We need a small bench-top parallel manipulator for the trial bench beside the connector line: one little platform on several legs, holding a gripper with a part in it. The automation team wants to learn how much tilt and spin correction the part needs before it goes into its housing, and later to copy the motion onto the line. We're building one this year, for ourselves.

It carries 2 kg, tool included. I want at least 50 mm of sideways travel in every direction overall, 40 mm of height, and 1.5 degrees each of tilt and spin at the same time, anywhere in that space. Moves at 150 mm/s and 4 m/s² are enough, repeating within 0.1 mm. The tool face is ISO 9409-1-31.5-4-M5. Make the top at least 150 mm across, so a dropped screw lands on it and not in the hinges. The machine stays under 550 mm high at full lift, fits a 900 x 900 mm patch of bench with its own leads, and weighs no more than 25 kg. It bolts down with M10 bolts in two T-slots 225 mm apart. The hall is dry and indoors.

We have 200 V AC and want no more than 300 W of motors. The control cabinet stands apart, and its cables end in keyed M12 connectors. They will get tugged, so allow 100 N. If the power goes, the platform has to stay where it is. People will also jog it into a fixture at crawling speed while teaching, and that mustn't damage it. Our toolroom mills, turns and grinds from stock. You get one machinist and one fitter, no special tooling, and no joints that need scraping or hand fitting.

---

**What the platform asks of its drives**

The platform needs three directions of travel and three small angles, so six drives. At 300 W that is 50 W each. With the 2 kg payload I allow about 5 kg of moving mass. Lifted at 4 m/s² it weighs 5 × (9.8 + 4) = 69 N.

The other load case is a jam. A platform pushed against a fixture turns drive torque into hinge load, and the hinges are the smallest parts in the path.

**Travel from below, trim from below too**

One layout is a three-axis translating machine with three small tilt drives under the platform. A flat 50 W servo actuator weighs 1.3 kg, so three add 4 kg. If one 80 mm crank has to carry all of it, that is 9 × 13.8 × 0.08 = 9.9 N m, above the 7.8 N m rating of a size 14 strain wave gear. It would also put wires on the moving part.

Six telescoping legs avoid that, but every straight move then needs all six in step, and each leg error shows as tilt.

I choose three equal legs with two drives each, all low down. Each leg has a driven upright swivel, a driven level crank, an elbow parallel to the crank, a cross with two axes, and a wrist under the platform. With the swivels still, each leg stops the platform turning about one line, that of its upper link at home. Three legs together stop all turning, so the cranks only translate it. Eighteen hinges less two closed loops of six leave six freedoms, one per motor.

**Why the upper links lean at 45 degrees**

A swivel turn of ψ gives ψ of spin when all three turn alike, and, with the lean measured up from level, ψ × tan(lean) of tilt when they differ. At a 20 degree lean, a 5 degree swivel that has spent 1.5 on spin has 3.5 × tan 20° = 1.3 degrees of tilt left, which is too little. At 45 degrees, tilt and spin cost the same: 1.5 + 1.5 = 3 of the 5 degrees available.

**Link lengths**

Crank and middle link are both 80 mm and the upper link is 135 mm. One crank lifting everything needs 69 × 0.08 = 5.5 N m. A 120 mm crank would need 8.3 N m, over the gear's rating.

The elbow stops at 54 and 149 degrees between the links, on a nose milled on the crank, and the controller halts 3 degrees earlier. That lets the cross lie 77 to 153 mm from the crank axis. A work space 60 mm across, from 15 mm below home to 30 mm above, uses 92 to 141 mm before trim. Tilt moves a cross, 214 mm from the middle of the tool face, by 214 × sin 1.5° = 5.6 mm, and spin adds about 2, so it stays within that reach.

**Drives, and the limit that the hinges set**

The crank motor turns 3,000 rpm through 100:1, so 180 deg/s. With the elbow at its most open in the work space, the platform still reaches about 0.2 m/s. The motor's 0.16 N m gives up to 16 N m before losses. The gear is rated 7.8 N m with a 28 N m peak, and the coupling 15 and 30. The crank's clamp and end screw hold 31 N m. The swivel actuator has the same motor and gear ratings, with a cross roller output bearing that carries the whole leg.

The hinges can't use that peak. A swivel's torque climbs the leg as a couple of torque / cos 45°. At 28 N m that is 40 N m, and over 608 bearings 30 mm apart it is 1,320 N each, against a static rating of 1,370 N before any crank thrust. So all six amplifiers are limited to 8 N m, which brings the couple to 11.3 N m and the load to 377 N. While jogging the limit is 6 N m, because a collision adds the rotors' momentum.

Each drive has a spring-applied brake of 0.2 N m at the motor, or 20 N m at the joint.

**Hinges without play**

Every passive hinge has one locating bearing and one pushed outward by a wave washer: 38 N on a 608, 22 N on a 698. The washer takes up the length tolerance, so nothing is fitted by hand. The outer rings are then bonded under that preload. The crank shaft runs in two 6901 bearings 55 mm apart, one pressed in and one floating on a 48 N washer.

Links are aluminium bars between bolted cheeks. Dowels carry the side load and the screws only hold the joint shut. At 377 N on a wrist cheek, the near dowel takes 377 × 45.5 / 19 = 903 N, or 46 MPa in a 5 mm pin.

**Stands and base**

Each swivel actuator hangs under a 6 mm stand plate on four 124 mm posts. That leaves 50 mm under its 74 mm body for leads. A pin with a urethane ring stops the swivel plate at 6 degrees, one past its working range. The base is a 12 mm plate, 430 x 420 mm, with three 11 mm holes for M10 bolts on the two slots.

**Made from stock, once**

For one machine, every made piece is cut from stock. Plates, links, brackets and posts for the crank bearings are milled 6061-T6. Caps are turned from the same alloy, and the platform is turned and then milled. Inside corners suit ordinary cutters: the 3.5 mm fillets are finished with a 6 mm one. Stand posts, stop pins and spacers are turned 303 stainless. Crank shafts, joint pins and trunnions are turned and ground 42CrMo4. The connector brackets are sawn from 40 x 40 x 6 angle.

Drives, couplings, bearings, washers, connectors, keys, dowels and screws are bought.

**Leads**

No wire crosses a passive hinge. The crank motors ride on the swivels, and a motor's far end, 237 mm out, moves 237 × sin 5° = 21 mm each way, so its leads hang in a loop. All leads end at sockets on three brackets on the base, which take the pull of the cabinet's cables.

**Putting it together**

Brackets and posts go on the base first, then the stands, then the swivel plates with their dowels already pressed in. No press force reaches an actuator's bearing. Crank units, couplings and motors follow.

The legs are built on the bench and hung under the platform, because the platform overhangs the outer wrist caps. The platform then comes down on a 20 mm setting bar in the base's middle bore, and the three elbows are pinned one by one. A 4 mm gauge pin through each drive's zero holes sets its encoder, and resets it after a drive is changed.

**Check against the brief**

- Payload of 2 kg at 4 m/s²: to be tested. I estimate at most 6.4 N m of a drive in the worst place, at 5 m/s², against 7.8 rated.
- Speed of 150 mm/s: met, π × 80 × sin 124° = 208 at the slowest place before trim, and over 160 with it.
- Travel: met, 60 mm across for the 50 asked, and 45 mm high for the 40.
- Trim: met. Tilt and spin of 1.5 degrees each take 3 of a swivel's 5 degrees, wherever the platform is.
- Repeat within 0.1 mm: to be tested.
- Tool face and T-slots: met, with a 20 mm bore and four M5 on a 31.5 mm circle, and bolt holes 75 + 150 = 225 mm apart.
- Top: met, 170 mm against 150. Its six bracket screws stand 2.5 mm proud, so a tool's foot must stay within 100 mm across.
- Height: met, 198 + 154 + 95 + 29 + 10 = 486 mm at the upper elbow stops, and under 500 of the 550 with tilt and screw heads included.
- Bench patch: met. Motors and lead loops stay within about 400 mm of the middle.
- Mass: 20 kg was the first estimate, and a tally of pieces gives about 22. Under 25, to be weighed.
- Supply: met, 200 V and 6 × 50 = 300 W.
- Holding without power: met, 20 N m of brake against 5 × 9.8 × 0.08 = 3.9 N m.
- M12 connectors: met, twelve keyed sockets, four on each bracket.
- A 100 N tug: to be tested on the plugs' cable grips. A straight pull gives the bracket about 11 MPa.
- Jogging into a fixture: to be tested. At 8 N m I estimate 1,100 N on the worst 608, against 1,370 rated. Even at 5 deg/s the rotors' momentum can add up to 2 N m to the 8, which uses up that margin: 1,100 × 10 / 8 = 1,375 N. So jogging has its own limit of 6 N m: 6 + 2 = 8 N m brings the worst back to 1,100 N, and 6 N m still carries the 3.9 N m of weight.
- Stock, two people, no special tooling, no hand fitting: met, with standard cutters, a standard keyway broach and a setting bar with a collar.
- Dry hall: met, with shielded bearings.

Some weak spots stay open. The torque limit can't stop the rotors' momentum, so a full-speed crash can dent hinge bearings: that load must be worked out before release, and the bearings enlarged to bear it. The cranks have no hard stops of their own and rely on the elbows' stops and the controller, so each still needs a stop on its bearing post. There are no guards, and cranks and elbows can pinch, so hands stay clear while it runs. That can't stay either. Guarding is missed: before release it needs a closed guard, standing on the bench by itself, whose door switch cuts the motors and sets the brakes. The height, bench patch and mass above leave the guard out: the machine has only 25 − 22 = 3 kg to spare, too little to carry one. Closed over a gripper it rises past 550 mm, so the room above the bench must still be checked, and so must the 450 − 400 = 50 mm a side that the leads leave for its walls. Its door and the way through for the cabinet's cables are still to be worked out. The model below doesn't have this guard or its switch.

Jogging with the door open takes an enabling switch, which stands in for the door switch only while it is held halfway. Let go or squeezed hard, it cuts the motors and sets the brakes. For freeing a trapped hand there is a battery-fed brake release. Its six hold-to-run buttons, one for each drive, are in a box beside the machine, in reach of the other hand, as the cabinet stands apart. Neither this box nor the enabling switch is in the model yet. Only the gear's friction, which I put at about 4 N m, then holds that axis against up to 3.9 N m of weight, so whether the platform sinks is to be tested. If it does, the cranks need balance springs before anyone relies on the release.

design.py (build123d, millimetres) builds the pieces and their assembly, and ends with product, the parts list, where each made piece names the folder of its shop programs. Its other words: bodies: what moves as one, the first standing still; joins: how the copies of a body hold; joints: a tree, each at 0 in the pose drawn; stops: copies that meet at the end of a range; loops: pins that close a linkage; couples: gears, screws, belts and cables; cables: drawn only; order: each copy with the way it comes from, and how far; show: about six seconds of the product at work; carries: the load of its use; yearly: how many are made in a year; spec: the ratings, loads, sizes and flows of such a product; drives: what moves each axis; tools: tool points with their payload. Part 1 of 2:

FILE: design.py
"""Three-legged translational parallel manipulator with fine adjustment of the platform's orientation.

Each leg has six hinges: a driven swivel (upright), a driven crank and an elbow (tangential), a cross
(one axis tangential, one slanted) and a wrist on the platform, parallel to the cross's slanted axis.
The cranks move the platform in x, y and z; the swivels trim its tilt and spin.
"""
import math

from build123d import *


# ---- Mechanism
LEG_ANGLES = (0, 120, 240)
BASE_R, PLATFORM_R = 170, 71  # swivel axes and wrist centres, from the middle
CRANK_L, MIDDLE_L, UPPER_L = 80, 80, 135
SLANT = 45  # of the wrist axes, and of the upper links at home
CRANK_ANGLE = 44  # above level, pointing outward
SWIVEL_RANGE, CRANK_RANGE = (-5, 5), (-40, 30)  # each drive alone; a positive crank angle lowers the platform
# Together the controller keeps them to a work space 60 across, from 15 below home to 30 above, with 2 degrees of trim.
# There weight and payload ask 3.4 N m of a drive at most, and 6.4 N m while they speed up at 5 m/s2.
# In every mode, jogging too, it also works out the elbows' angles, and halts 3 degrees short of their stops.
SWIVEL_OVERTRAVEL = 1  # from each end of the swivel's range to its buffer
ELBOW_RANGE = (-65, 30)  # between stops on the crank's nose: 31 degrees short of a straight elbow, and before the web meets the cheeks
PITCH_RANGE, YAW_RANGE = (-85, 60), (-50, 50)  # as far as the drives carry them; unpinned, these hinges swing over 90 each way
PAYLOAD = 2  # kg

# ---- Fasteners and fits; all screws but the earth screws go in with medium threadlocker
PITCH = {2.5: 0.45, 3: 0.5, 4: 0.7, 5: 0.8, 6: 1, 12: 1, 16: 1.5}
CORE = {2.5: 2.05, 3: 2.5, 4: 3.3, 5: 4.2, 6: 5, 16: 14.5}
CLEAR = {2.5: 2.9, 3: 3.4, 4: 4.5, 5: 5.5}
SINK = {2.5: (5, 2.7), 3: (6, 3.3), 4: (8, 4.4), 5: (10, 5.5)}  # counterbores for ISO 4762 heads
CONE = {4: 9.2, 5: 11.4}  # countersinks for ISO 10642 heads
HEAD = {2.5: (4.5, 2), 3: (5.5, 2.5), 4: (7, 3), 5: (8.5, 4)}  # ISO 4762 head and key
PIN_SCREW, SHAFT_SCREW, EARTH_SCREW = (4, 8, 12, 1), (5, 12, 15, 2.5), (4, 8, 8, 1.5)  # thread, length, captive washer and its thickness
END_GAP = 0.5  # a shaft ends so far inside its bearing that the washer clamps the ring, though rings run 0.12 narrow
LEAD_IN = 0.3
SLIP = 0.01  # off pins and shafts that slide into H7 bores
N7 = 0.02  # off the bores that a bearing is pressed into
DOWEL_TIGHT = 0.01  # off the H7 holes that a link's m6 dowels, and the one under a swivel plate, are pressed into: 0.002 to 0.022 tight
DOWEL_PLAY = 0.01  # on the H7 holes of cheeks and platform that go over two dowels at once: F7, with room for the scatter of their distance
REAM_SHORT, DOWEL_NOSE = 0.5, 0.4  # a reamer stops so far above a flat-drilled floor; a dowel's chamfer goes so far past the step that it leaves
BOND = 0.02  # on the bores that a bearing is bonded into, with medium retaining compound
PILOT_PLAY = 0.04  # off spigots
SLEEVE_PLAY = 0.2  # in spacers, which only stand between faces
B608, B698, B6901 = (8, 22, 7, 12.5, 19), (8, 19, 6, 11.5, 16.5), (12, 24, 6, 15.8, 21.5)  # bore, outside, width, inner ring, shoulder bore
BEARINGS, BALL = {608: B608, 698: B698, 6901: B6901}, 0.55  # a ball's share of the section's height
# Each hinge has one locating bearing. A wave washer pushes the other's outer ring outward: it takes up the stack's 0.35 of tolerance, and all play.
WAVE_H, WAVE_FREE, WASHER_PLAY = 1, 2, 0.2  # fitted and free height, and play in the seat
WAVES = {608: (17.5, 0.25, 38), 698: (15.5, 0.2, 22), 6901: (19.5, 0.3, 48)}  # bore, strip, newtons as fitted
SHIMS = {608: 16, 698: 13}  # bores of the DIN 988 rings that fill the washer's room behind a locating bearing
ZERO_D = 4  # H7 holes that line up at home, for the gauge pin by which each encoder is zeroed

# ---- Base and stands
BASE_SIZE, BASE_T, BASE_Y, BASE_CORNER = (430, 420), 12, -38, 5
TABLE_HOLE, TABLE_HOLES = 11, [(-130, -75), (130, -75), (-80, 150)]  # M10 bolts in two T-slots; the back one beside the plugs, so that a socket comes straight down on each
POST_D, POST_L, POST_PITCH, POST_THREAD = 10, 124, (90, 82), 14
POST_SPIGOT, POST_SEAT = 9.5, 1.5  # each end face bears on the floor of a seat
POST_STUD, STUD_L, STUD_RELIEF, POST_FLATS = 6, 10, (4.6, 2), (8, 12)  # it is screwed in from above by its flats
EARTH_AT, BASE_THREAD, LUG_T, LUG_L = (55, 25), 7.5, 0.8, 18  # earth point and the base's blind M4 holes
STAND_SIZE, STAND_T, PLATE_CORNER = (110, 102), 6, 2
SWIVEL_GAP, SWIVEL_T, SWIVEL_W, SWIVEL_X = 3, 8, 100, (-34, 121)
STOP_R, STOP_D, STOP_COLLAR_D, STOP_COLLAR_L, STOP_DEPTH = 47, 8, 14, 2, 6  # the swivel's end stop: a collared pin, screwed to the stand plate, in a pocket under the swivel plate
BUFFER_D, BUFFER_L, BUFFER_STRETCH = 22, 6, 0.2  # the urethane ring on that pin, shut in between its collar and the pocket's roof
SWIVEL_ZERO = (48, 26)

# ---- Swivel actuator
ACT_FLANGE_D, ACT_FLANGE_L, ACT_BODY_D, ACT_L = 78, 18, 74, 74
ACT_PILOT, ACT_PCD, ACT_SCREWS = 56, 69, 6
OUT_D, OUT_PCD, OUT_SCREWS, OUT_SPIGOT, OUT_RECESS = 52, 45, 8, 20, 3
CUP_D, CUP_WALL, AIR, ACT_THREAD = 36, 0.5, 0.05, 8.5  # size 14 flexspline, play inside the drives, their tapped holes
BRAKE_D, BRAKE_L, BRAKE_HUB, BRAKE_DISC = 40, 13, 16, (30, 10, 11.5)  # spring-applied, inside each drive; disc: across, from, to
ACT_BRAKE_Z, GEAR_BRAKE_Z, BRAKE_OUTLET = -68, 45, (0, -25)
ACT_OUTLETS = [(x, -ACT_BODY_D / 2 - 3, -62) for x in (-8, 8)]

# ---- Crank drive
AXIS_H = 45  # crank axis above the swivel plate
PILLOW_X, PILLOW_T, PILLOW_R, PILLOW_FOOT, FOOT_H = 20.5, 10, 16, 58, 10
PILLOW_SCREW, PILLOW_DOWEL, DOWEL_DEPTH, DECK_DOWEL_DEPTH = 24, 12, 7, 6
PILLOW_PLAY = 0.02  # on a post's H7 dowel holes, which stand further apart than a cheek's: E7
BRACKET_X, BRACKET_T, BRACKET_W, BRACKET_SCREW, BRACKET_DOWEL = 97, 10, 66, (6.5, 42), (18, 42)
BRACKET_SLOT = 5  # length of the slot in the sole that takes the second dowel, so that their distance needn't match
GEAR_PILOT, GEAR_PCD, GEAR_FLANGE, GEAR_FLANGE_T, GEAR_L = 56, 70, 60, 7, 70  # size 14 gearhead
GEAR_SHAFT_L, GEAR_CLAMP_Z, RATIO = 30, 63, 100
MOTOR_W, MOTOR_L, MOTOR_PILOT, MOTOR_PCD, MOTOR_SHAFT, MOTOR_FLANGE_T = 40, 60, 30, 46, 8, 5  # 40 mm servo flange
MOTOR_SEAMS = (23, 39)  # of the winding's sleeve and the encoder's cover
MOTOR_OUTLETS = [Plane(origin=(-MOTOR_W / 2 - 5, -1, z), z_dir=(-0.55, -0.8, 0.2)).location for z in (31, 46)]
COUPLING_X, COUPLING_D, COUPLING_L, COUPLING_HUB, COUPLING_GAP = 37, 44, 58, 19, 3
COUPLING_SCREW = (14, 6, 5)  # out from the axis, head seat from the slit, in from the end
SHAFT_D, SHAFT_COLLAR_D, SHAFT_COLLAR_L = 12, 15.5, 3
KEY_W, KEY_L, COUPLING_KEY_L, KEY_SEAT, KEY_WAY = 4, 25, 16, 2.5, 1.8  # DIN 6885
HUB_D, HUB_L = 24, 26
TAIL_L, TAIL_R, TAIL_ZERO = 14, 8.5, (-17, 4)  # the crank's tail, which has its clamp and its zero hole
CLAMP_X, CLAMP_SEAT, CLAMP_SLIT = -10.5, 6, 1  # the M5 across the tail's slit, and its head's seat from the slit's middle
HEEL, NOSE_FILLET = 15, 6.5  # the middle link's end beyond the elbow, and the corner beside the crank's nose

# ---- Links
BAR_T, BAR_W, TONGUE_T, BAR_END = 17, 20, 15, 22  # BAR_END: from a bar's end to the hinge between its cheeks
CHEEK_T, CHEEK_W, CHEEK_R, CHEEK_L, BLEND = 9, 26, 17, 50, 6
CHEEK_SCREWS = [(x, y) for x in (32, 40) for y in (-6, 6)]
LINK_DOWEL_D = 5  # the dowels carry a leg's couple across each cheek's joint, and the screws only hold it shut
CHEEK_DOWELS, CHEEK_DOWEL_L, CHEEK_DOWEL_DEPTH = [(26.5, 0), (45.5, 0)], 30, 7  # hardened, pressed through the bar, and shut in by the cheeks' blind holes
RING_PROUD = 1  # each outer ring stands out of its cheek and centres the cap
FORK_PLAY, FORK_T, FORK_R, FORK_L, FORK_WAIST, FORK_FOOT = 3, 7, 16, 52, 14, 16
WEB_W, WEB_T, WEB_FILLET, WEB_THREAD = 32, 10, 4.5, 8
SMALL_FILLET = 3.5  # inside corners that a 6 mm cutter finishes
FORK_PITCH = 7  # of the row in a fork cheek's foot: dowel, two screws, dowel
FORK_DOWEL_L, FORK_DOWEL_DEPTH, FORK_DOWEL_STEP = 16, 11, 4.6  # pressed home in the web's blind hole, and shut in by a step in the cheek's
FORK_DOWEL_ROOM = 1  # from a dowel's end to that step, so that the cheek seats on the web over the longest dowel that ISO 2338 allows
AIR_POCKET = (2.5, 18)  # drilled on under each of them, for the air that it pushes ahead
CROSS_W, CROSS_D, CROSS_H, CROSS_SET = 40, 36, 34, 6  # along the pitch axis, the yaw axis and the leg; set screws in from the faces
PIN_D, PIN_HEAD_D, PIN_HEAD_L, PIN_FLATS, PIN_THREAD = 8, 12, 3, 10, 8.5
TRUNNION_IN, TRUNNION_COLLAR, TRUNNION_GROOVE = 13, 10.5, (7, 4.5)
LARGE_CAP, SMALL_CAP = (34, 5.5, 27), (30, 5.5, 23.5)  # outside, height over the cheek, screw circle
CAP_FLOOR, CAP_NIP, CAP_PLAY = 1, 0.3, 0.5  # a clamping cap stands clear of its cheek by the nip, a spring cap of its ring by the play

# ---- Platform
NOSE_R, WRIST_W, WRIST_SHOULDER, WRIST_DROP, WRIST_PAD = 15, 42, 10, 29, (47, 61)  # pad: from and to, out from the middle
WRIST_REACH, WRIST_SCREW, WRIST_DOWEL, WRIST_THREAD = 39, 15, 6, 9  # dowels and threads
PLATFORM_D, PLATFORM_T, PLATFORM_SINK = 170, 10, 1.5
TOOL_BORE, TOOL_PCD, TOOL_PIN = 20, 31.5, 5  # tool face to ISO 9409-1-31.5-4-M5: H7 bore, four M5 and an H7 pin hole

# ---- Cables and the base's connectors
CABLE_D, BRAKE_LEAD_D, EARTH_D, LUG_BARREL, PAIR_PITCH = 6, 3, 3.5, 6, 22
PANEL_L, PANEL_W, PANEL_T, PANEL_SCREW, PANEL_EARTH = 120, 40, 6, (28, 28), (0, 28)  # 40 x 40 x 6 angle
SOCKET_PITCH, SOCKET_H, SOCKET_THREAD, SOCKET_L = 28, 24, 16, 10  # M12 feed-throughs in M16 x 1.5 holes
PLUG_D, PLUG_L, PLUG_THREAD, PLUG_NOSE, SECOND_ENTRY = 15, 42, 12, 7, 5
PANELS = [(140, -186, 90), (0, 105, 180), (-140, -186, -90)]  # x, y and turn; each takes one leg's crank motor and the next leg's swivel
MOTOR_RUNS = [(229, 248, -36), (229, 248, -36), (203, 236, -25)]  # where they hang along the drive (high, low), and beside it
# On from there to the panels, in the robot's frame: the middle of each pair (x, y, z) and its direction
MOTOR_LOOPS = [[], [((36, 260, 15), (-0.1, -1, 0))], []]
SWIVEL_LOOPS = [[((-160, -305, 4), (-1, 0, 0)), ((-245, -255, 12), (0, 1, 0.3))], [((275, -85, 8), (0.1, -1, 0))], [((-110, 215, 4), (1, 0.2, 0))]]

# ---- Sizes that follow
STAND_Z = BASE_T + POST_L
OUT_TOP = STAND_T + SWIVEL_GAP
SWIVEL_Z = STAND_Z + OUT_TOP
CRANK_Z = SWIVEL_Z + SWIVEL_T + AXIS_H
MIDDLE_GAP, UPPER_GAP = CROSS_W + 2 * FORK_PLAY, CROSS_D + 2 * FORK_PLAY
FOOT_L = SWIVEL_X[1] - BRACKET_X
SHAFT_HALF = PILLOW_X + PILLOW_T
SHAFT_END = COUPLING_X + COUPLING_HUB - 1
SLEEVE_L = SHAFT_HALF - B6901[2] - HUB_L / 2
CHEEK_RING, FORK_RING = CHEEK_T + RING_PROUD - B608[2], FORK_T + RING_PROUD - B698[2]  # from a cheek's inner face to its bearing
FORK_DOWEL_SEAT = FORK_DOWEL_L - FORK_DOWEL_DEPTH + FORK_DOWEL_ROOM
SPACER_L = (BAR_T - TONGUE_T) / 2 + CHEEK_RING
PIN_HALF = BAR_T / 2 + CHEEK_T + RING_PROUD
PIN_END = PIN_HALF - END_GAP
COLLAR_L = FORK_PLAY + FORK_RING
TRUNNION_END = COLLAR_L + B698[2] - END_GAP
COUPLING_KEY_X = COUPLING_X + COUPLING_HUB / 2 - 1
GEAR_KEY_Z = COUPLING_X + COUPLING_L - COUPLING_HUB / 2 + 1 - BRACKET_X - BRACKET_T
SWIVEL_STOPS = (SWIVEL_RANGE[0] - SWIVEL_OVERTRAVEL, SWIVEL_RANGE[1] + SWIVEL_OVERTRAVEL)
STOP_POCKET = BUFFER_D + 4 * STOP_R * math.sin(math.radians(SWIVEL_STOPS[1] / 2))
CRANK_ZERO = tuple(Vector(TAIL_ZERO[0], -TAIL_ZERO[1]).rotate(Axis.Z, CRANK_ANGLE))[:2]
PAD_R = sum(WRIST_PAD) / 2
SIN, COS = math.sin(math.radians(SLANT)), math.cos(math.radians(SLANT))
ELBOW_R = BASE_R + CRANK_L * math.cos(math.radians(CRANK_ANGLE))
ELBOW_Z = CRANK_Z + CRANK_L * math.sin(math.radians(CRANK_ANGLE))
CROSS_R = PLATFORM_R + UPPER_L * COS
CROSS_Z = ELBOW_Z + math.sqrt(MIDDLE_L**2 - (ELBOW_R - CROSS_R) ** 2)
ELBOW_ANGLE = CRANK_ANGLE + math.degrees(math.acos((ELBOW_R - CROSS_R) / MIDDLE_L))  # between crank and middle link at home
WRIST_Z = CROSS_Z + UPPER_L * SIN
PLATFORM_Z = WRIST_Z + WRIST_DROP

UP = (Align.CENTER, Align.CENTER, Align.MIN)
DOWN = (Align.CENTER, Align.CENTER, Align.MAX)
FLIP = Rot(180, 0, 0)


def circle(pcd, count, start=0):
    angles = [math.radians(start + 360 * k / count) for k in range(count)]
    return [(pcd / 2 * math.cos(a), pcd / 2 * math.sin(a)) for a in angles]


def leg_frame(angle):
    """On a leg's swivel axis at floor level: X toward its motor, Y toward the middle."""
    return Rot(0, 0, angle) * Pos(0, -BASE_R, 0)


def around(points):
    """Points of the front leg, repeated for all three."""
    return [tuple((Rot(0, 0, a) * Pos(x, y)).position)[:2] for a in LEG_ANGLES for x, y in points]


POST_HOLES = [(x * POST_PITCH[0] / 2, y * POST_PITCH[1] / 2) for x in (-1, 1) for y in (-1, 1)]
BASE_HOLES = around([(x, y - BASE_R) for x, y in POST_HOLES])
ACT_HOLES = circle(ACT_PCD, ACT_SCREWS)
OUT_HOLES = [(x, y) for x, y in circle(OUT_PCD, OUT_SCREWS) if abs(x) < PILLOW_X]  # a key reaches them between the posts
OUT_PIN, STOP_AT = (OUT_PCD / 2, 0), (STOP_R, 0)
PILLOW_HOLES = [(x * (PILLOW_X + PILLOW_T / 2), y * PILLOW_SCREW) for x in (-1, 1) for y in (-1, 1)]
PILLOW_PINS = [(x * (PILLOW_X + PILLOW_T / 2), y * PILLOW_DOWEL) for x in (-1, 1) for y in (-1, 1)]
BRACKET_HOLES = [(BRACKET_X + BRACKET_SCREW[0], y * BRACKET_SCREW[1]) for y in (-1, 1)]
BRACKET_PINS = [(BRACKET_X + BRACKET_DOWEL[0], y * BRACKET_DOWEL[1]) for y in (-1, 1)]
GEAR_HOLES, MOTOR_HOLES = circle(GEAR_PCD, 4, 45), circle(MOTOR_PCD, 4, 45)
LARGE_HOLES, SMALL_HOLES = circle(LARGE_CAP[2], 4, 45), circle(SMALL_CAP[2], 4)
FORK_SCREWS, FORK_DOWELS = ([(FORK_L - WEB_T / 2, s * k * FORK_PITCH) for s in (-1, 1)] for k in (0.5, 1.5))
SET_HOLES = [p for s in (-1, 1) for p in ((s * (CROSS_D / 2 - CROSS_SET), 0), (0, s * (CROSS_W / 2 - CROSS_SET)))]
TOOL_HOLES, TOOL_PIN_AT = circle(TOOL_PCD, 4, 45), (TOOL_PCD / 2, 0)
PANEL_PLACES = [Pos(x, y, BASE_T) * Rot(0, 0, turn) for x, y, turn in PANELS]
PANEL_HOLES = [(s * PANEL_SCREW[0], PANEL_SCREW[1]) for s in (-1, 1)]
PANEL_FIXINGS = [tuple((place * Pos(x, y)).position)[:2] for place in PANEL_PLACES for x, y in PANEL_HOLES]
SOCKET_HOLES = [((k - 1.5) * SOCKET_PITCH, SOCKET_H) for k in range(4)]
PLATFORM_HOLES = around([(x * WRIST_SCREW, -PAD_R) for x in (-1, 1)])
PLATFORM_PINS = around([(x * WRIST_DOWEL, -PAD_R) for x in (-1, 1)])
PAD = Plane(origin=((PLATFORM_R - PAD_R) * COS + WRIST_DROP * SIN, 0, WRIST_DROP * COS - (PLATFORM_R - PAD_R) * SIN), x_dir=(0, 1, 0), z_dir=(SIN, 0, COS))


# ---- Features; each cuts down from the current locations
def bore(d, depth):
    Cylinder(d / 2, depth, align=DOWN, mode=Mode.SUBTRACT)


def lead_in(d):
    Cone(d / 2, d / 2 + LEAD_IN, LEAD_IN, align=DOWN, mode=Mode.SUBTRACT)


def seat(d, depth):
    """An H7 bore with its lead-in."""
    bore(d, depth)
    lead_in(d)


def dowel_hole(d, depth):
    """Reamed blind, with the drilled hole under it."""
    seat(d, depth)
    bore(d - 0.2, depth + 1.5)


def blind_seat(d, depth):
    """Reamed over a flat-drilled floor; a dowel's end stops at that depth."""
    seat(d, depth - DOWEL_NOSE)
    bore(round(d - 0.2, 1), depth - DOWEL_NOSE + REAM_SHORT)


def drill_depth(m, thread):
    return thread + 3 * PITCH[m]


def tapped(m, thread):
    """A blind thread, and the core hole under it."""
    bore(m, thread)
    bore(CORE[m], drill_depth(m, thread))


def counterbored(m, through, depth=None):
    bore(CLEAR[m], through)
    bore(SINK[m][0], depth or SINK[m][1])


def countersunk(m, through):
    bore(CLEAR[m], through)
    Cone(CLEAR[m] / 2, CONE[m] / 2, (CONE[m] - CLEAR[m]) / 2, align=DOWN, mode=Mode.SUBTRACT)


def on(plane, points):
    return Locations(*[plane.location * Pos(x, y) for x, y in points])


def top(z):
    return Plane.XY.offset(z)


def under(z=0):
    """Looking up at a face; Y runs the other way."""
    return Plane(origin=(0, 0, z), x_dir=(1, 0, 0), z_dir=(0, 0, -1))


def mirrored(points):
    return [(x, -y) for x, y in points]


def half_section(*points):
    """The (radius, z) outline of a round piece, for revolve."""
    with BuildSketch(Plane.XZ) as section:
        with BuildLine():
            Polyline(*points, close=True)
        make_face()
    return section.sketch


def at_x(vertices, x):
    return [v for v in vertices if abs(v.X - x) < 0.01]


# ---- Base and stands
def base_outline():
    with BuildSketch() as outline:
        with Locations((0, BASE_Y)):
            RectangleRounded(*BASE_SIZE, BASE_CORNER)
    return outline.sketch


def make_base_plate():
    with BuildPart() as plate:
        extrude(base_outline(), BASE_T)
        with on(top(BASE_T), BASE_HOLES):
            seat(POST_SPIGOT, POST_SEAT)
            bore(POST_STUD, BASE_T)  # M6
        with on(top(BASE_T), TABLE_HOLES):
            bore(TABLE_HOLE, BASE_T)
        with Locations(top(BASE_T)):
            seat(TOOL_BORE, BASE_T)  # for the setting bar that carries the platform while the elbows are pinned
        with on(top(BASE_T), [EARTH_AT, *PANEL_FIXINGS]):
            tapped(4, BASE_THREAD)
    return plate.part


def make_stand_post():
    r, spigot, stud, (neck, relief), (flats, flats_l) = POST_D / 2, (POST_SPIGOT - PILOT_PLAY) / 2, POST_STUD / 2, STUD_RELIEF, POST_FLATS
    foot, head, tip, point = -POST_SEAT, POST_L + POST_SEAT, -POST_SEAT - STUD_L, (POST_STUD - neck) / 2
    with BuildPart() as post:
        revolve(half_section((0, tip), (neck / 2, tip), (stud, tip + point), (stud, foot - relief), (neck / 2, foot - relief), (neck / 2, foot), (spigot - LEAD_IN, foot),
                             (spigot, foot + LEAD_IN), (spigot, END_GAP), (r, END_GAP), (r, POST_L - END_GAP), (spigot, POST_L - END_GAP), (spigot, head - LEAD_IN),
                             (spigot - LEAD_IN, head), (0, head)), Axis.Z)
        with Locations(top(head)):
            tapped(5, POST_THREAD)
        with Locations(*[(0, s * (flats + 2) / 2, head) for s in (-1, 1)]):
            Box(POST_D, 2, flats_l, align=DOWN, mode=Mode.SUBTRACT)
    return post.part


def make_connector_bracket():
    with BuildPart() as bracket:
        with BuildSketch(Plane.YZ):
            Rectangle(PANEL_W, PANEL_T, align=Align.MIN)
            Rectangle(PANEL_T, PANEL_W, align=Align.MIN)
        extrude(amount=PANEL_L / 2, both=True)
        with on(Plane.XZ, SOCKET_HOLES):
            bore(SOCKET_THREAD, PANEL_T)  # M16 x 1.5
        with on(top(PANEL_T), PANEL_HOLES):
            bore(CLEAR[4], PANEL_T)
        with on(top(PANEL_T), [PANEL_EARTH]):
            bore(4, PANEL_T)  # M4
    return bracket.part


def stand_outline():
    with BuildSketch() as outline:
        RectangleRounded(*STAND_SIZE, PLATE_CORNER)
    return outline.sketch


def make_stand_plate():
    with BuildPart() as plate:
        extrude(stand_outline(), STAND_T)
        with Locations(under()):
            seat(ACT_PILOT, STAND_T)
        with on(under(), POST_HOLES):
            seat(POST_SPIGOT, POST_SEAT)
        with on(top(STAND_T), POST_HOLES):
            countersunk(5, STAND_T)
        with on(top(STAND_T), [STOP_AT]):
            seat(STOP_D, STAND_T)
        with on(top(STAND_T), [SWIVEL_ZERO]):
            seat(ZERO_D, STAND_T)
        with on(top(STAND_T), ACT_HOLES):
            countersunk(4, STAND_T)
    return plate.part


def make_stop_pin():
    """A screw from below draws its collar down on the stand plate (z = 0); the collar takes the moment, and the spigot only shear."""
    spigot, collar, post = (STOP_D - PILOT_PLAY) / 2, STOP_COLLAR_D / 2, (STOP_D + BUFFER_STRETCH) / 2
    foot, tip = END_GAP - STAND_T, STOP_COLLAR_L + BUFFER_L
    with BuildPart() as pin:
        revolve(half_section((0, foot), (spigot - LEAD_IN, foot), (spigot, foot + LEAD_IN), (spigot, 0), (collar, 0), (collar, STOP_COLLAR_L), (post, STOP_COLLAR_L),
                             (post, tip - LEAD_IN), (post - LEAD_IN, tip), (0, tip)), Axis.Z)
        with Locations(under(foot)):
            tapped(4, PIN_THREAD)
    return pin.part


def swivel_outline():
    with BuildSketch() as outline:
        with Locations((sum(SWIVEL_X) / 2, 0)):
            RectangleRounded(SWIVEL_X[1] - SWIVEL_X[0], SWIVEL_W, PLATE_CORNER)
    return outline.sketch


def make_swivel_plate():
    with BuildPart() as plate:
        extrude(swivel_outline(), SWIVEL_T)
        with Locations(under()):
            seat(OUT_SPIGOT, OUT_RECESS)
        with on(under(), [OUT_PIN]):
            seat(4 - DOWEL_TIGHT, DOWEL_DEPTH)  # a dowel, pressed home on the step, clocks it on the actuator
            bore(3.8, SWIVEL_T)
        with on(under(), [STOP_AT]):
            bore(STOP_POCKET, STOP_DEPTH)
        with on(top(SWIVEL_T), [SWIVEL_ZERO]):
            seat(ZERO_D, SWIVEL_T)
        with on(top(SWIVEL_T), OUT_HOLES):
            counterbored(4, SWIVEL_T)
        with on(top(SWIVEL_T), PILLOW_PINS + BRACKET_PINS):
            seat(4, DECK_DOWEL_DEPTH)
            bore(3.8, SWIVEL_T)  # the step keeps the dowel from dropping through
        with on(top(SWIVEL_T), PILLOW_HOLES):
            bore(4, SWIVEL_T)  # M4
        with on(top(SWIVEL_T), BRACKET_HOLES):
            bore(5, SWIVEL_T)  # M5
    return plate.part


# ---- Crank drive; Z is the crank axis, Y is up
def footed(width, height, foot):
    """An upright that rises to height above the crank axis, on a foot that stands on the swivel plate."""
    with BuildSketch() as outline:
        with Locations((0, -AXIS_H)):
            Rectangle(foot, FOOT_H, align=(Align.CENTER, Align.MIN))
            Rectangle(width, AXIS_H + height, align=(Align.CENTER, Align.MIN))
        fillet([v for v in outline.vertices() if abs(v.X) < foot / 2 - 1 and v.Y < -1], SMALL_FILLET)
    return outline.sketch


def pillow_outline():
    upright = footed(2 * PILLOW_R, 0, PILLOW_FOOT)
    with BuildSketch() as outline:
        add(upright)
        Circle(PILLOW_R)
    return outline.sketch


def sole(z):
    return Plane(origin=(0, -AXIS_H, z), x_dir=(1, 0, 0), z_dir=(0, -1, 0))


def pillow(seat_d, seat_depth):
    extrude(pillow_outline(), PILLOW_T)
    with Locations(top(PILLOW_T)):
        seat(seat_d, seat_depth)
        bore(B6901[4], PILLOW_T)
    with on(sole(PILLOW_T / 2), [(-PILLOW_SCREW, 0), (PILLOW_SCREW, 0)]):
        bore(CLEAR[4], FOOT_H)
    with on(sole(PILLOW_T / 2), [(-PILLOW_DOWEL, 0), (PILLOW_DOWEL, 0)]):
        dowel_hole(4 + PILLOW_PLAY, DOWEL_DEPTH)


def make_bearing_post():
    """Beside the coupling. Its 6901 is pressed in, and locates the crank shaft."""
    with BuildPart() as post:
        pillow(B6901[1] - N7, B6901[2])
    return post.part


def make_floating_post():
    """Its 6901 slides in an H6 seat, on a wave washer."""
    with BuildPart() as post:
        pillow(B6901[1], B6901[2] + WAVE_H)
        with on(top(PILLOW_T), [CRANK_ZERO]):
            seat(ZERO_D, PILLOW_T)
    return post.part


def bracket_outline():
    return footed(BRACKET_W, BRACKET_W / 2, SWIVEL_W)


def make_motor_bracket():
    with BuildPart() as bracket:
        extrude(bracket_outline(), FOOT_L)
        with Locations((0, FOOT_H - AXIS_H, BRACKET_T)):
            Box(SWIVEL_W, 2 * AXIS_H, FOOT_L, align=(Align.CENTER, Align.MIN, Align.MIN), mode=Mode.SUBTRACT)
        with Locations(top(BRACKET_T)):
            seat(GEAR_PILOT, BRACKET_T)
        with on(top(BRACKET_T), GEAR_HOLES):
            bore(5, BRACKET_T)  # M5
        with on(Plane(origin=(0, FOOT_H - AXIS_H, BRACKET_SCREW[0]), x_dir=(1, 0, 0), z_dir=(0, 1, 0)), [(s * BRACKET_SCREW[1], 0) for s in (-1, 1)]):
            counterbored(5, FOOT_H)
        with on(sole(BRACKET_DOWEL[0]), [(s * BRACKET_DOWEL[1], 0) for s in (-1, 1)]):
            seat(4, FOOT_H)
        slotted = sole(BRACKET_DOWEL[0]).shift_origin((BRACKET_DOWEL[1], -AXIS_H, BRACKET_DOWEL[0]))
        with BuildSketch(slotted):
            SlotOverall(BRACKET_SLOT, 4)
        extrude(amount=-DOWEL_DEPTH, mode=Mode.SUBTRACT)
        with BuildSketch(slotted):
            SlotOverall(BRACKET_SLOT + 2 * LEAD_IN, 4 + 2 * LEAD_IN)
        extrude(amount=-LEAD_IN, taper=45, mode=Mode.SUBTRACT)
    return bracket.part


def key_section(length, z=0):
    """A key's outline on the floor of its seat, on the +X side of a shaft."""
    with BuildSketch(Plane.YZ.offset(SHAFT_D / 2 - KEY_SEAT)) as outline:
        with Locations((0, z)):
            SlotOverall(length, KEY_W, rotation=90)
    return outline.sketch


def make_crank_shaft():
    r, collar, start = (SHAFT_D - SLIP) / 2, SHAFT_COLLAR_D / 2, END_GAP - SHAFT_HALF
    with BuildPart() as shaft:
        revolve(half_section((0, start), (r - LEAD_IN, start), (r, start + LEAD_IN), (r, SHAFT_HALF), (collar, SHAFT_HALF), (collar, SHAFT_HALF + SHAFT_COLLAR_L),
                             (r, SHAFT_HALF + SHAFT_COLLAR_L), (r, SHAFT_END - LEAD_IN), (r - LEAD_IN, SHAFT_END), (0, SHAFT_END)), Axis.Z)
        extrude(key_section(KEY_L), KEY_W, mode=Mode.SUBTRACT)
        extrude(key_section(COUPLING_KEY_L, COUPLING_KEY_X), KEY_W, mode=Mode.SUBTRACT)
        with Locations(under(start)):
            tapped(5, POST_THREAD)
    return shaft.part


def ring(outside, inside, length, edge=0):
    with BuildPart() as part:
        Cylinder(outside / 2, length, align=UP)
        Hole(inside / 2)
        if edge:
            chamfer(part.edges().filter_by(GeomType.CIRCLE).group_by(SortBy.RADIUS)[0], edge)
    return part.part


def make_shaft_sleeve():
    return ring(SHAFT_COLLAR_D, SHAFT_D + SLEEVE_PLAY, SLEEVE_L)


# ---- Links; Z is the hinge axis, X runs along the link
def stop_flank(elbow, along):
    """A point of the middle link's inner flank at that elbow angle, so far along it from the elbow, in the crank's frame."""
    a = math.radians(ELBOW_ANGLE - elbow)
    return CRANK_L - along * math.cos(a) - BAR_W / 2 * math.sin(a), BAR_W / 2 * math.cos(a) - along * math.sin(a)


def crank_outline():
    """A bar with a tail behind the hub, and a nose whose two faces stop the elbow."""
    half, end, (opened, shut) = CHEEK_W / 2, CRANK_L - BAR_END, ELBOW_RANGE
    o, s = (math.radians(ELBOW_ANGLE - elbow) for elbow in ELBOW_RANGE)
    corner = stop_flank(shut, (half + BAR_W / 2 * math.cos(s)) / math.sin(s))
    apex = stop_flank(shut, BAR_W / 2 * math.tan((o - s) / 2))
    root = stop_flank(opened, (BAR_END - BAR_W / 2 * math.sin(o)) / math.cos(o))
    lean = math.asin((half - TAIL_R) / TAIL_L)
    tangents = [(x - r * math.sin(lean), r * math.cos(lean)) for x, r in ((0, half), (-TAIL_L, TAIL_R))]
    with BuildSketch() as outline:
        Circle(half)
        Polygon((0, -half), corner, apex, root, (end, half), (0, half), align=None)
        Polygon(*tangents, *mirrored(tangents[::-1]), align=None)
        with Locations((-TAIL_L, 0)):
            Circle(TAIL_R)
        fillet([v for v in at_x(outline.vertices(), end) if abs(v.Y) < half - 1], NOSE_FILLET)
    return outline.sketch


def from_end(length, points):
    return [(length - x, y) for x, y in points]


def cheek_fixing(length):
    """Four M3 and two dowels, through a bar, for the cheeks of a hinge at that length."""
    with on(top(BAR_T / 2), from_end(length, CHEEK_SCREWS)):
        bore(3, BAR_T)
    with on(top(BAR_T / 2), from_end(length, CHEEK_DOWELS)):
        seat(LINK_DOWEL_D - DOWEL_TIGHT, BAR_T)


CLAMP_HEAD = Pos(CLAMP_X, -CLAMP_SEAT) * Rot(90, 0, 0)


def make_crank():
    """A slit clamp hub, so that the key's play never opens; the key only clocks it.

    The clamp's M5 (A4-80, 6 N m, 6.5 kN) closes the dry bore with 13 kN, which holds 23 N m at a friction of 0.15. The shaft's end screw, tightened first
    (4 N m, 4 kN; its thick washer bears 7 kN), adds 8 N m on the hub's faces: 31 N m, against the brake's 20 and the gear's peak of 28.
    """
    with BuildPart() as crank:
        extrude(crank_outline(), BAR_T / 2, both=True)
        Cylinder(HUB_D / 2, HUB_L)
        with Locations(top(HUB_L / 2), under(-HUB_L / 2)):
            seat(SHAFT_D, HUB_L)
        Box(SHAFT_D / 2 + KEY_WAY, KEY_W, HUB_L, align=(Align.MIN, Align.CENTER, Align.CENTER), mode=Mode.SUBTRACT)
        Box(TAIL_L + TAIL_R, CLAMP_SLIT, HUB_L, align=(Align.MAX, Align.CENTER, Align.CENTER), mode=Mode.SUBTRACT)
        with Locations(CLAMP_HEAD):
            Cylinder(SINK[5][0] / 2, CHEEK_W / 2, align=UP, mode=Mode.SUBTRACT)
            bore(CLEAR[5], CLAMP_SEAT)
            bore(5, CHEEK_W)  # M5
        with on(under(-BAR_T / 2), mirrored([TAIL_ZERO])):
            seat(ZERO_D, BAR_T)
        cheek_fixing(CRANK_L)
    return crank.part


def cheek_outline():
    with BuildSketch() as outline:
        Circle(CHEEK_R)
        Rectangle(CHEEK_L, CHEEK_W, align=(Align.MIN, Align.CENTER))
        fillet(at_x(outline.vertices(), math.sqrt(CHEEK_R**2 - CHEEK_W**2 / 4)), BLEND)
    return outline.sketch


def make_link_cheek():
    with BuildPart() as cheek:
        extrude(cheek_outline(), CHEEK_T)
        with Locations(top(CHEEK_T)):
            seat(B608[1] + BOND, CHEEK_T - CHEEK_RING + WAVE_H)  # bearing 608
            bore(B608[4], CHEEK_T)
        with on(top(CHEEK_T), LARGE_HOLES):
            bore(2.5, CHEEK_T)  # M2.5
        with on(top(CHEEK_T), CHEEK_SCREWS):
            counterbored(3, CHEEK_T)
        with on(under(), CHEEK_DOWELS):
            blind_seat(LINK_DOWEL_D + DOWEL_PLAY, CHEEK_DOWEL_DEPTH)
    return cheek.part


def fork_outline():
    with BuildSketch() as outline:
        Circle(FORK_R)
        Rectangle(FORK_L, FORK_WAIST, align=(Align.MIN, Align.CENTER))
        with Locations((FORK_L, 0)):
            Rectangle(FORK_FOOT, WEB_W, align=(Align.MAX, Align.CENTER))
        fillet([v for v in outline.vertices() if abs(abs(v.Y) - FORK_WAIST / 2) < 0.01], SMALL_FILLET)
    return outline.sketch


def make_fork_cheek():
    with BuildPart() as cheek:
        extrude(fork_outline(), FORK_T)
        with Locations(top(FORK_T)):
            seat(B698[1] + BOND, FORK_T - FORK_RING + WAVE_H)  # bearing 698
            bore(B698[4], FORK_T)
        with on(top(FORK_T), SMALL_HOLES):
            bore(2.5, FORK_T)  # M2.5
        with on(top(FORK_T), FORK_SCREWS):
            counterbored(3, FORK_T)
        with on(under(), FORK_DOWELS):
            seat(LINK_DOWEL_D + DOWEL_PLAY, FORK_DOWEL_SEAT)
            bore(FORK_DOWEL_STEP, FORK_T)
    return cheek.part


def stem_outline(end, thickness, gap):
    """A fork's web and the bar behind it, seen across the hinges; the cross's centre is the origin."""
    with BuildSketch() as outline:
        with Locations((FORK_L, 0)):
            Rectangle(WEB_T, gap, align=(Align.MAX, Align.CENTER))
            Rectangle(end - FORK_L, thickness, align=(Align.MIN, Align.CENTER))
        fillet([v for v in at_x(outline.vertices(), FORK_L) if abs(v.Y) < gap / 2 - 1], WEB_FILLET)
    return outline.sketch


def stem(end, thickness, gap):
    extrude(Plane.XZ * stem_outline(end, thickness, gap), BAR_W / 2, both=True)
    with Locations((FORK_L - WEB_T / 2, 0, 0)):
        Box(WEB_T, WEB_W, gap)
    for face in (top(gap / 2), under(-gap / 2)):
        with on(face, FORK_SCREWS):
            tapped(3, WEB_THREAD)
        with on(face, FORK_DOWELS):
            blind_seat(LINK_DOWEL_D - DOWEL_TIGHT, FORK_DOWEL_DEPTH)
            bore(*AIR_POCKET)


def make_middle_stem():
    """Its square heel meets the crank's nose before the elbow can straighten."""
    with BuildPart() as link:
        stem(MIDDLE_L + HEEL, TONGUE_T, MIDDLE_GAP)
        for face in (top(TONGUE_T / 2), under(-TONGUE_T / 2)):
            with on(face, [(MIDDLE_L, 0)]):
                seat(PIN_D, TONGUE_T)
    return link.part


def make_upper_stem():
    with BuildPart() as link:
        stem(UPPER_L - BAR_END, BAR_T, UPPER_GAP)
        cheek_fixing(UPPER_L)
    return link.part


def cross_outline():
    with BuildSketch() as outline:
        RectangleRounded(CROSS_D, CROSS_W, PLATE_CORNER)
    return outline.sketch


CROSS_FACES = [Rot(0, 0, a) * Pos(size / 2, 0, 0) * Rot(0, 90, 0) for a, size in zip((0, 90, 180, 270), 2 * (CROSS_D, CROSS_W))]


def make_cross_block():
    with BuildPart() as block:
        extrude(cross_outline(), CROSS_H / 2, both=True)
        with Locations(*CROSS_FACES):
            seat(PIN_D, CROSS_W / 2)
        with on(top(CROSS_H / 2), SET_HOLES):
            bore(4, CROSS_H / 2)  # M4
    return block.part


def make_trunnion():
    r, collar, (groove, wide), mid = (PIN_D - SLIP) / 2, TRUNNION_COLLAR / 2, TRUNNION_GROOVE, -CROSS_SET
    with BuildPart() as pin:
        revolve(half_section((0, -TRUNNION_IN), (r - LEAD_IN, -TRUNNION_IN), (r, LEAD_IN - TRUNNION_IN), (r, mid - wide / 2), (groove / 2, mid - wide / 2),
                             (groove / 2, mid + wide / 2), (r, mid + wide / 2), (r, 0), (collar, 0), (collar, COLLAR_L), (r, COLLAR_L),
                             (r, TRUNNION_END - LEAD_IN), (r - LEAD_IN, TRUNNION_END), (0, TRUNNION_END)), Axis.Z)
        with Locations(top(TRUNNION_END)):
            tapped(4, PIN_THREAD)
    return pin.part


def make_joint_pin():
    r, head, back = (PIN_D - SLIP) / 2, PIN_HEAD_D / 2, -PIN_HALF - PIN_HEAD_L
    with BuildPart() as pin:
        revolve(half_section((0, back), (head, back), (head, -PIN_HALF), (r, -PIN_HALF), (r, PIN_END - LEAD_IN), (r - LEAD_IN, PIN_END), (0, PIN_END)), Axis.Z)
        with Locations(top(PIN_END)):
            tapped(4, PIN_THREAD)
        with Locations(*[(0, s * (PIN_FLATS + 2) / 2, back) for s in (-1, 1)]):
            Box(PIN_HEAD_D, 2, PIN_HEAD_L - 1, align=UP, mode=Mode.SUBTRACT)
    return pin.part


def make_pin_spacer():
    return ring(PIN_HEAD_D, PIN_D + SLEEVE_PLAY, SPACER_L)


def cap_steps(clamps):
    """Heights of a cap's underside and of its ledge over the cheek."""
    return (CAP_NIP, RING_PROUD) if clamps else (0, RING_PROUD + CAP_PLAY)


def cap(sizes, bearing, holes, clamps, sunk):
    """It is centred on the outer ring, and its hollow takes the pin's head or screw; z = 0 is the cheek's face.

    Over a locating bearing its ledge clamps the ring (screws at 0.3 N m). Over a sprung one it sits on the cheek and leaves the ring room.
    """
    (outside, high, _), (low, ledge), r, hollow = sizes, cap_steps(clamps), (bearing[1] + PILOT_PLAY) / 2, bearing[4] / 2
    with BuildPart() as part:
        revolve(half_section((0, high - CAP_FLOOR), (hollow, high - CAP_FLOOR), (hollow, ledge), (r, ledge), (r, low + LEAD_IN), (r + LEAD_IN, low),
                             (outside / 2, low), (outside / 2, high - LEAD_IN), (outside / 2 - LEAD_IN, high), (0, high)), Axis.Z)
        with on(top(high), holes):
            if sunk:
                counterbored(2.5, high)
            else:
                bore(CLEAR[2.5], high)
    return part.part


def make_large_cap():
    return cap(LARGE_CAP, B608, LARGE_HOLES, clamps=True, sunk=True)


def make_large_spring_cap():
    return cap(LARGE_CAP, B608, LARGE_HOLES, clamps=False, sunk=True)


def make_large_inner_cap():
    return cap(LARGE_CAP, B608, LARGE_HOLES, clamps=False, sunk=False)


def make_small_cap():
    return cap(SMALL_CAP, B698, SMALL_HOLES, clamps=True, sunk=True)


def make_small_spring_cap():
    return cap(SMALL_CAP, B698, SMALL_HOLES, clamps=False, sunk=True)


def make_small_inner_cap():
    return cap(SMALL_CAP, B698, SMALL_HOLES, clamps=False, sunk=False)


# ---- Platform
def slanted(r, z):
    """From the robot's radius and the height above the wrist to the bracket's X and Z."""
    return (PLATFORM_R - r) * COS + z * SIN, z * COS - (PLATFORM_R - r) * SIN


def wall_foot(r, face):
    """The height above the wrist at which an upright wall at radius r meets a face of the tongue."""
    return (face + (PLATFORM_R - r) * SIN) / COS


def wrist_side():
    """The bracket seen across the leg: a slanted tongue under a level pad."""
    half, (inner, outer) = TONGUE_T / 2, WRIST_PAD
    with BuildSketch() as outline:
        Polygon((-NOSE_R, -half), slanted(inner, wall_foot(inner, -half)), slanted(inner, WRIST_DROP), slanted(outer, WRIST_DROP),
                slanted(outer, wall_foot(outer, half)), (-NOSE_R, half), align=None)
    return outline.sketch


def wrist_plan():
    """The bracket seen along its pin: a round nose, and shoulders out to the pad's width."""
    with BuildSketch() as outline:
        Circle(NOSE_R)
        Rectangle(WRIST_SHOULDER, 2 * NOSE_R, align=(Align.MIN, Align.CENTER))
        with Locations((WRIST_SHOULDER, 0)):
            Rectangle(WRIST_REACH - WRIST_SHOULDER, WRIST_W, align=(Align.MIN, Align.CENTER))
        fillet([v for v in at_x(outline.vertices(), WRIST_SHOULDER) if abs(v.Y) < NOSE_R + 1], SMALL_FILLET)
    return outline.sketch


def make_platform_bracket():
    with BuildPart() as bracket:
        extrude(Plane.XZ * wrist_side(), WRIST_W / 2, both=True)
        extrude(wrist_plan(), WRIST_W, both=True, mode=Mode.INTERSECT)
        with Locations(top(TONGUE_T / 2), under(-TONGUE_T / 2)):
            seat(PIN_D, TONGUE_T)
        with on(PAD, [(-WRIST_SCREW, 0), (WRIST_SCREW, 0)]):
            tapped(4, WRIST_THREAD)
        with on(PAD, [(-WRIST_DOWEL, 0), (WRIST_DOWEL, 0)]):
            dowel_hole(4, DOWEL_DEPTH)
    return bracket.part


def make_platform():
    with BuildPart() as plate:
        Cylinder(PLATFORM_D / 2, PLATFORM_T, align=UP)
        for face in (top(PLATFORM_T), under()):
            with Locations(face):
                seat(TOOL_BORE, PLATFORM_T)
            with on(face, TOOL_HOLES):
                bore(5, PLATFORM_T)  # M5
                lead_in(5)
            with on(face, [TOOL_PIN_AT]):
                seat(TOOL_PIN, PLATFORM_T)
        with on(top(PLATFORM_T), PLATFORM_HOLES):
            counterbored(4, PLATFORM_T, PLATFORM_SINK)
            lead_in(SINK[4][0])
        with on(under(), mirrored(PLATFORM_PINS)):
            seat(4 + DOWEL_PLAY, PLATFORM_T)
        with on(top(PLATFORM_T), PLATFORM_PINS):
            lead_in(4 + DOWEL_PLAY)
    return plate.part


def make_swivel_gear_housing():
    """Flange, cross roller bearing's outer ring and circular spline; the flange face is z = 0."""
    flange, pilot = ACT_FLANGE_D / 2, (ACT_PILOT - PILOT_PLAY) / 2
    with BuildPart() as housing:
        revolve(half_section((OUT_D / 2 + AIR, 4), (pilot - LEAD_IN, 4), (pilot, 4 - LEAD_IN), (pilot, 0), (flange, 0), (flange, 1 - ACT_FLANGE_L), (flange - 1, -ACT_FLANGE_L),
                             (CUP_D / 2 + AIR, -ACT_FLANGE_L), (CUP_D / 2 + AIR, -12), (21, -12), (21, -4 - AIR), (OUT_D / 2 + AIR, -4 - AIR)), Axis.Z)
        with on(top(0), ACT_HOLES):
            tapped(4, ACT_THREAD)
    return housing.part


def make_swivel_stator():
    """Motor housing with its winding, both rotor bearings and the room for brake and encoder."""
    r, z = ACT_BODY_D / 2, -ACT_FLANGE_L
    with BuildPart() as housing:
        revolve(half_section((r, z), (r, -33), (r - 0.6, -33.5), (r, -34), (r, -49), (r - 0.6, -49.5), (r, -50), (r, 2 - ACT_L), (r - 2, -ACT_L), (0, -ACT_L), (0, 3 - ACT_L),
                             (r - 4, 3 - ACT_L), (r - 4, ACT_BRAKE_Z + BRAKE_L), (5 + AIR, ACT_BRAKE_Z + BRAKE_L), (5 + AIR, -50), (r - 6, -50), (r - 6, -46),
                             (16.5, -46), (16.5, -30), (r - 6, -30), (r - 6, -26), (5 + AIR, -26), (5 + AIR, -21), (20, -21), (20, z)), Axis.Z)
        with Locations(*[Pos(*p) * Rot(90, 0, 0) for p in ACT_OUTLETS]):
            Cylinder(4.5, 6, align=DOWN)
            bore(CABLE_D, 9)
    return housing.part


def make_brake():
    """Magnet, springs, armature and pressure plate, round the friction disc of the shaft that it holds."""
    r, bore_r, (disc, low, high) = BRAKE_D / 2, BRAKE_HUB / 2 + 0.2, BRAKE_DISC
    with BuildPart() as brake:
        revolve(half_section((bore_r, 0), (r, 0), (r, BRAKE_L), (bore_r, BRAKE_L), (bore_r, high + AIR), (disc / 2 + 0.5, high + AIR), (disc / 2 + 0.5, low - AIR),
                             (bore_r, low - AIR)), Axis.Z)
    return brake.part


def brake_disc(z):
    disc, low, high = BRAKE_DISC
    with Locations((0, 0, z + low)):
        Cylinder(disc / 2, high - low, align=UP)


def make_swivel_rotor():
    """Wave generator, magnet rotor, brake disc and encoder disc on one shaft."""
    wave, hub, z = CUP_D / 2 - CUP_WALL - AIR, BRAKE_HUB / 2, ACT_BRAKE_Z
    with BuildPart() as rotor:
        revolve(half_section((0, -12), (wave, -12), (wave, -ACT_FLANGE_L), (5, -ACT_FLANGE_L), (5, -30), (16, -30), (16, -46), (5, -46), (5, z + BRAKE_L - 1),
                             (hub, z + BRAKE_L - 1), (hub, z - 1), (15, z - 1), (15, z - 2), (0, z - 2)), Axis.Z)
        brake_disc(z)
    return rotor.part


def make_swivel_output():
    """Output flange in its cross roller bearing, and the flexspline's cup."""
    r, spigot, cup, tip = OUT_D / 2, (OUT_SPIGOT - PILOT_PLAY) / 2, CUP_D / 2, OUT_TOP + OUT_RECESS - 0.5
    with BuildPart() as output:
        revolve(half_section((0, tip), (spigot - LEAD_IN, tip), (spigot, tip - LEAD_IN), (spigot, OUT_TOP), (r, OUT_TOP), (r, -4), (cup, -4), (cup, -ACT_FLANGE_L),
                             (cup - CUP_WALL, -ACT_FLANGE_L), (cup - CUP_WALL, -5), (0, -5)), Axis.Z)
        with on(top(OUT_TOP), OUT_HOLES):
            tapped(4, ACT_THREAD)
        with on(top(OUT_TOP), [OUT_PIN]):
            dowel_hole(4, DECK_DOWEL_DEPTH)
    return output.part

def make_gearhead_case():
    """The flange face is z = 0, and the motor sits on z = GEAR_L. The wide input housing has the brake."""
    pilot, nose = (GEAR_PILOT - PILOT_PLAY) / 2, 2 - BRACKET_T
    with BuildPart() as case:
        with BuildSketch():
            RectangleRounded(GEAR_FLANGE, GEAR_FLANGE, 5)
        extrude(amount=GEAR_FLANGE_T)
        revolve(half_section((0, nose), (pilot - 0.5, nose), (pilot, nose + 0.5), (pilot, 0), (26, 0), (26, 29), (28, 29), (28, 32), (27, 32), (27, 34),
                             (28, 34), (28, 37), (27, 37), (27, 39), (29, 39), (29, 59), (30.5, 59), (30.5, GEAR_L - 1), (29.5, GEAR_L), (0, GEAR_L)), Axis.Z)
        revolve(half_section((0, nose), (15 + AIR, nose), (15 + AIR, 12), (21, 12), (21, 32), (CUP_D / 2 + AIR, 32), (CUP_D / 2 + AIR, 38), (21, 38), (21, 41), (BRAKE_HUB / 2 + AIR, 41),
                             (BRAKE_HUB / 2 + AIR, GEAR_BRAKE_Z), (BRAKE_D / 2, GEAR_BRAKE_Z), (BRAKE_D / 2, GEAR_BRAKE_Z + BRAKE_L), (MOTOR_PILOT / 2, GEAR_BRAKE_Z + BRAKE_L),
                             (MOTOR_PILOT / 2, GEAR_L), (0, GEAR_L)), Axis.Z, mode=Mode.SUBTRACT)
        with on(top(GEAR_L), [BRAKE_OUTLET]):
            bore(BRAKE_LEAD_D, GEAR_L - GEAR_BRAKE_Z - BRAKE_L / 2)
        with Locations(Pos(*BRAKE_OUTLET, GEAR_BRAKE_Z + BRAKE_L / 2) * Rot(90, 0, 0) * Pos(0, 0, BRAKE_LEAD_D / 2)):
            Box(BRAKE_LEAD_D + 1, BRAKE_LEAD_D + 1, 8, align=DOWN, mode=Mode.SUBTRACT)
        with on(top(GEAR_FLANGE_T), GEAR_HOLES):
            bore(CLEAR[5], GEAR_FLANGE_T)
        with on(top(GEAR_L), MOTOR_HOLES):
            tapped(4, ACT_THREAD)
        with Locations(Pos(0, 31, GEAR_CLAMP_Z) * Rot(-90, 0, 0)):
            bore(5, 20)  # reaches the input's set screw
    return case.part


def make_gearhead_output():
    """Keyed output shaft in its bearings, and the flexspline's cup."""
    r, cup, nose = (SHAFT_D - SLIP) / 2, CUP_D / 2, 2 - BRACKET_T
    with BuildPart() as output:
        revolve(half_section((0, -GEAR_SHAFT_L), (r - 0.5, -GEAR_SHAFT_L), (r, 0.5 - GEAR_SHAFT_L), (r, nose), (15, nose), (15, 14), (cup, 14), (cup, 38), (cup - CUP_WALL, 38),
                             (cup - CUP_WALL, 15), (0, 15)), Axis.Z)
        extrude(key_section(COUPLING_KEY_L, GEAR_KEY_Z), KEY_W, mode=Mode.SUBTRACT)
    return output.part


def make_wave_generator():
    wave, end = CUP_D / 2 - CUP_WALL - AIR, GEAR_L - 3.5
    with BuildPart() as hub:
        revolve(half_section((0, 32), (wave, 32), (wave, 38), (BRAKE_HUB / 2, 38), (BRAKE_HUB / 2, end), (0, end)), Axis.Z)
        brake_disc(GEAR_BRAKE_Z)
        with Locations(top(end)):
            seat(MOTOR_SHAFT, 23)
        with Locations(Pos(0, BRAKE_HUB / 2, GEAR_CLAMP_Z) * Rot(-90, 0, 0)):
            bore(4, BRAKE_HUB / 2)  # M4
    return hub.part


def make_motor_stator():
    """Flange, winding, both bearings and the encoder's cover; the flange face is z = 0."""
    with BuildPart() as motor:
        with BuildSketch() as flange:
            Rectangle(MOTOR_W, MOTOR_W)
            chamfer(flange.vertices(), 1.5)
        extrude(amount=MOTOR_L)
        with BuildSketch(top(MOTOR_FLANGE_T)):
            for angle in (45, 135, 225, 315):
                with Locations(Rot(0, 0, angle) * Pos(MOTOR_PCD / 2 + 4, 0)):
                    SlotCenterToCenter(8, 8)
        extrude(amount=MOTOR_L, mode=Mode.SUBTRACT)
        for z in MOTOR_SEAMS:
            with BuildSketch(top(z)):
                Rectangle(MOTOR_W + 2, MOTOR_W + 2)
                Rectangle(MOTOR_W - 0.8, MOTOR_W - 0.8, mode=Mode.SUBTRACT)
            extrude(amount=0.6, mode=Mode.SUBTRACT)
        with BuildSketch(top(MOTOR_SEAMS[1])):
            Rectangle(2 * MOTOR_W, 2 * MOTOR_W)
            Rectangle(MOTOR_W + 3, MOTOR_W + 3, rotation=45, mode=Mode.SUBTRACT)
        extrude(amount=MOTOR_L, mode=Mode.SUBTRACT)
        Cylinder((MOTOR_PILOT - PILOT_PLAY) / 2, 2.5, align=DOWN)
        with Locations(*MOTOR_OUTLETS):
            Cylinder(4, 15, align=DOWN)
            bore(CABLE_D, 5)
        shaft = MOTOR_SHAFT / 2 + AIR
        revolve(half_section((0, -2.5), (shaft, -2.5), (shaft, 5), (16, 5), (16, 9), (9.4, 9), (9.4, 33), (16, 33), (16, 37), (shaft, 37), (shaft, 43), (16, 43), (16, MOTOR_L - 2),
                             (0, MOTOR_L - 2)), Axis.Z, mode=Mode.SUBTRACT)
        with on(top(MOTOR_FLANGE_T), MOTOR_HOLES):
            bore(CLEAR[4], MOTOR_FLANGE_T)
    return motor.part


def make_motor_rotor():
    """Shaft with a flat, magnet rotor and encoder disc."""
    r = (MOTOR_SHAFT - SLIP) / 2
    with BuildPart() as rotor:
        revolve(half_section((0, -25), (r - 0.5, -25), (r, -24.5), (r, 9), (9, 9), (9, 33), (r, 33), (r, 48), (13, 48), (13, 49), (0, 49)), Axis.Z)
        with Locations((0, MOTOR_SHAFT / 2, -25)):
            Box(MOTOR_SHAFT, 1, 21, align=UP, mode=Mode.SUBTRACT)
    return rotor.part


COUPLING_HUBS = [Pos(), Pos(0, 0, COUPLING_L) * Rot(0, 0, 90) * FLIP]
COUPLING_SEATS = [hub * Pos(*COUPLING_SCREW) * Rot(-90, 0, 0) for hub in COUPLING_HUBS]


def make_coupling():
    """Two slit and keyed clamp hubs, a quarter turn apart, and a spacer, joined by two bolted disc packs."""
    packs = (COUPLING_HUB, COUPLING_L - COUPLING_HUB - COUPLING_GAP)
    with BuildPart() as coupling:
        for z, length in ((0, COUPLING_HUB), (packs[0] + COUPLING_GAP, packs[1] - packs[0] - COUPLING_GAP), (packs[1] + COUPLING_GAP, COUPLING_HUB)):
            with Locations((0, 0, z)):
                Cylinder(COUPLING_D / 2, length, align=UP)
        chamfer(coupling.edges().filter_by(GeomType.CIRCLE), 0.5)
        for z in packs:
            with Locations((0, 0, z + COUPLING_GAP / 2)):
                Cylinder(COUPLING_D / 2 - 1.5, 0.6)
                with PolarLocations(COUPLING_D / 2 - 4.5, 4, 45):
                    Cylinder(4, COUPLING_GAP)
        with Locations(top(COUPLING_L), under()):
            seat(SHAFT_D, COUPLING_L)
        slit = 2 * COUPLING_SCREW[2]
        with Locations(*COUPLING_HUBS):
            Box(KEY_W, SHAFT_D / 2 + KEY_WAY, COUPLING_HUB, align=(Align.CENTER, Align.MIN, Align.MIN), mode=Mode.SUBTRACT)
            Box(COUPLING_D, 1, slit, align=(Align.MIN, Align.CENTER, Align.MIN), mode=Mode.SUBTRACT)
            with Locations((0, 0, slit)):
                Box(COUPLING_D, COUPLING_D, 0.8, align=(Align.MIN, Align.CENTER, Align.CENTER), mode=Mode.SUBTRACT)
        with Locations(*COUPLING_SEATS):
            Cylinder(3.75, COUPLING_D / 2, align=UP, mode=Mode.SUBTRACT)
            bore(CLEAR[4], COUPLING_SCREW[1])
            bore(4, 18)  # M4
    return coupling.part


def plug(poles, entries):
    """A keyed M12 cable plug with its coupling nut, which bears on z = 0; the leads enter its back."""
    r, nose = PLUG_D / 2, PLUG_THREAD / 2
    with BuildPart() as body:
        revolve(half_section((0, -PLUG_NOSE), (nose - 0.6, -PLUG_NOSE), (nose, 0.6 - PLUG_NOSE), (nose, 0), (r, 0), (r, 11), (r - 1, 11), (r - 1, 13), (r, 13),
                             (r, PLUG_L), (0, PLUG_L)), Axis.Z)
        with Locations(under(-PLUG_NOSE)):
            with PolarLocations(2.7, poles):
                bore(1, 5)
            with Locations((0, 4.2)):
                Box(1.6, 1.2, 5, align=DOWN, mode=Mode.SUBTRACT)
        for y, d in entries:
            with on(top(PLUG_L), [(0, y)]):
                bore(d, 5)
    return body.part


def feed_through(poles):
    """A keyed M12 socket whose hexagon bears on z = 0; the cabinet's cable goes on its far end."""
    floor, barrel = SOCKET_L - PLUG_NOSE - 1, 2 * PANEL_T
    with BuildPart() as body:
        revolve(half_section((0, -barrel - 8), (PLUG_THREAD / 2, -barrel - 8), (PLUG_THREAD / 2, -barrel), (SOCKET_THREAD / 2, -barrel), (SOCKET_THREAD / 2, 0),
                             (PLUG_D / 2, 0), (PLUG_D / 2, SOCKET_L), (0, SOCKET_L)), Axis.Z)
        with BuildSketch():
            RegularPolygon(19 / 2, 6, major_radius=False, rotation=30)
        extrude(amount=4)
        with Locations(top(SOCKET_L)):
            bore(PLUG_THREAD, SOCKET_L - floor)
        with Locations((0, -4.2, floor)):
            Box(1.4, 1, 5, align=UP)
        with Locations(under(-barrel - 8)):
            with PolarLocations(2.7, poles):
                bore(1, 5)
    return body.part
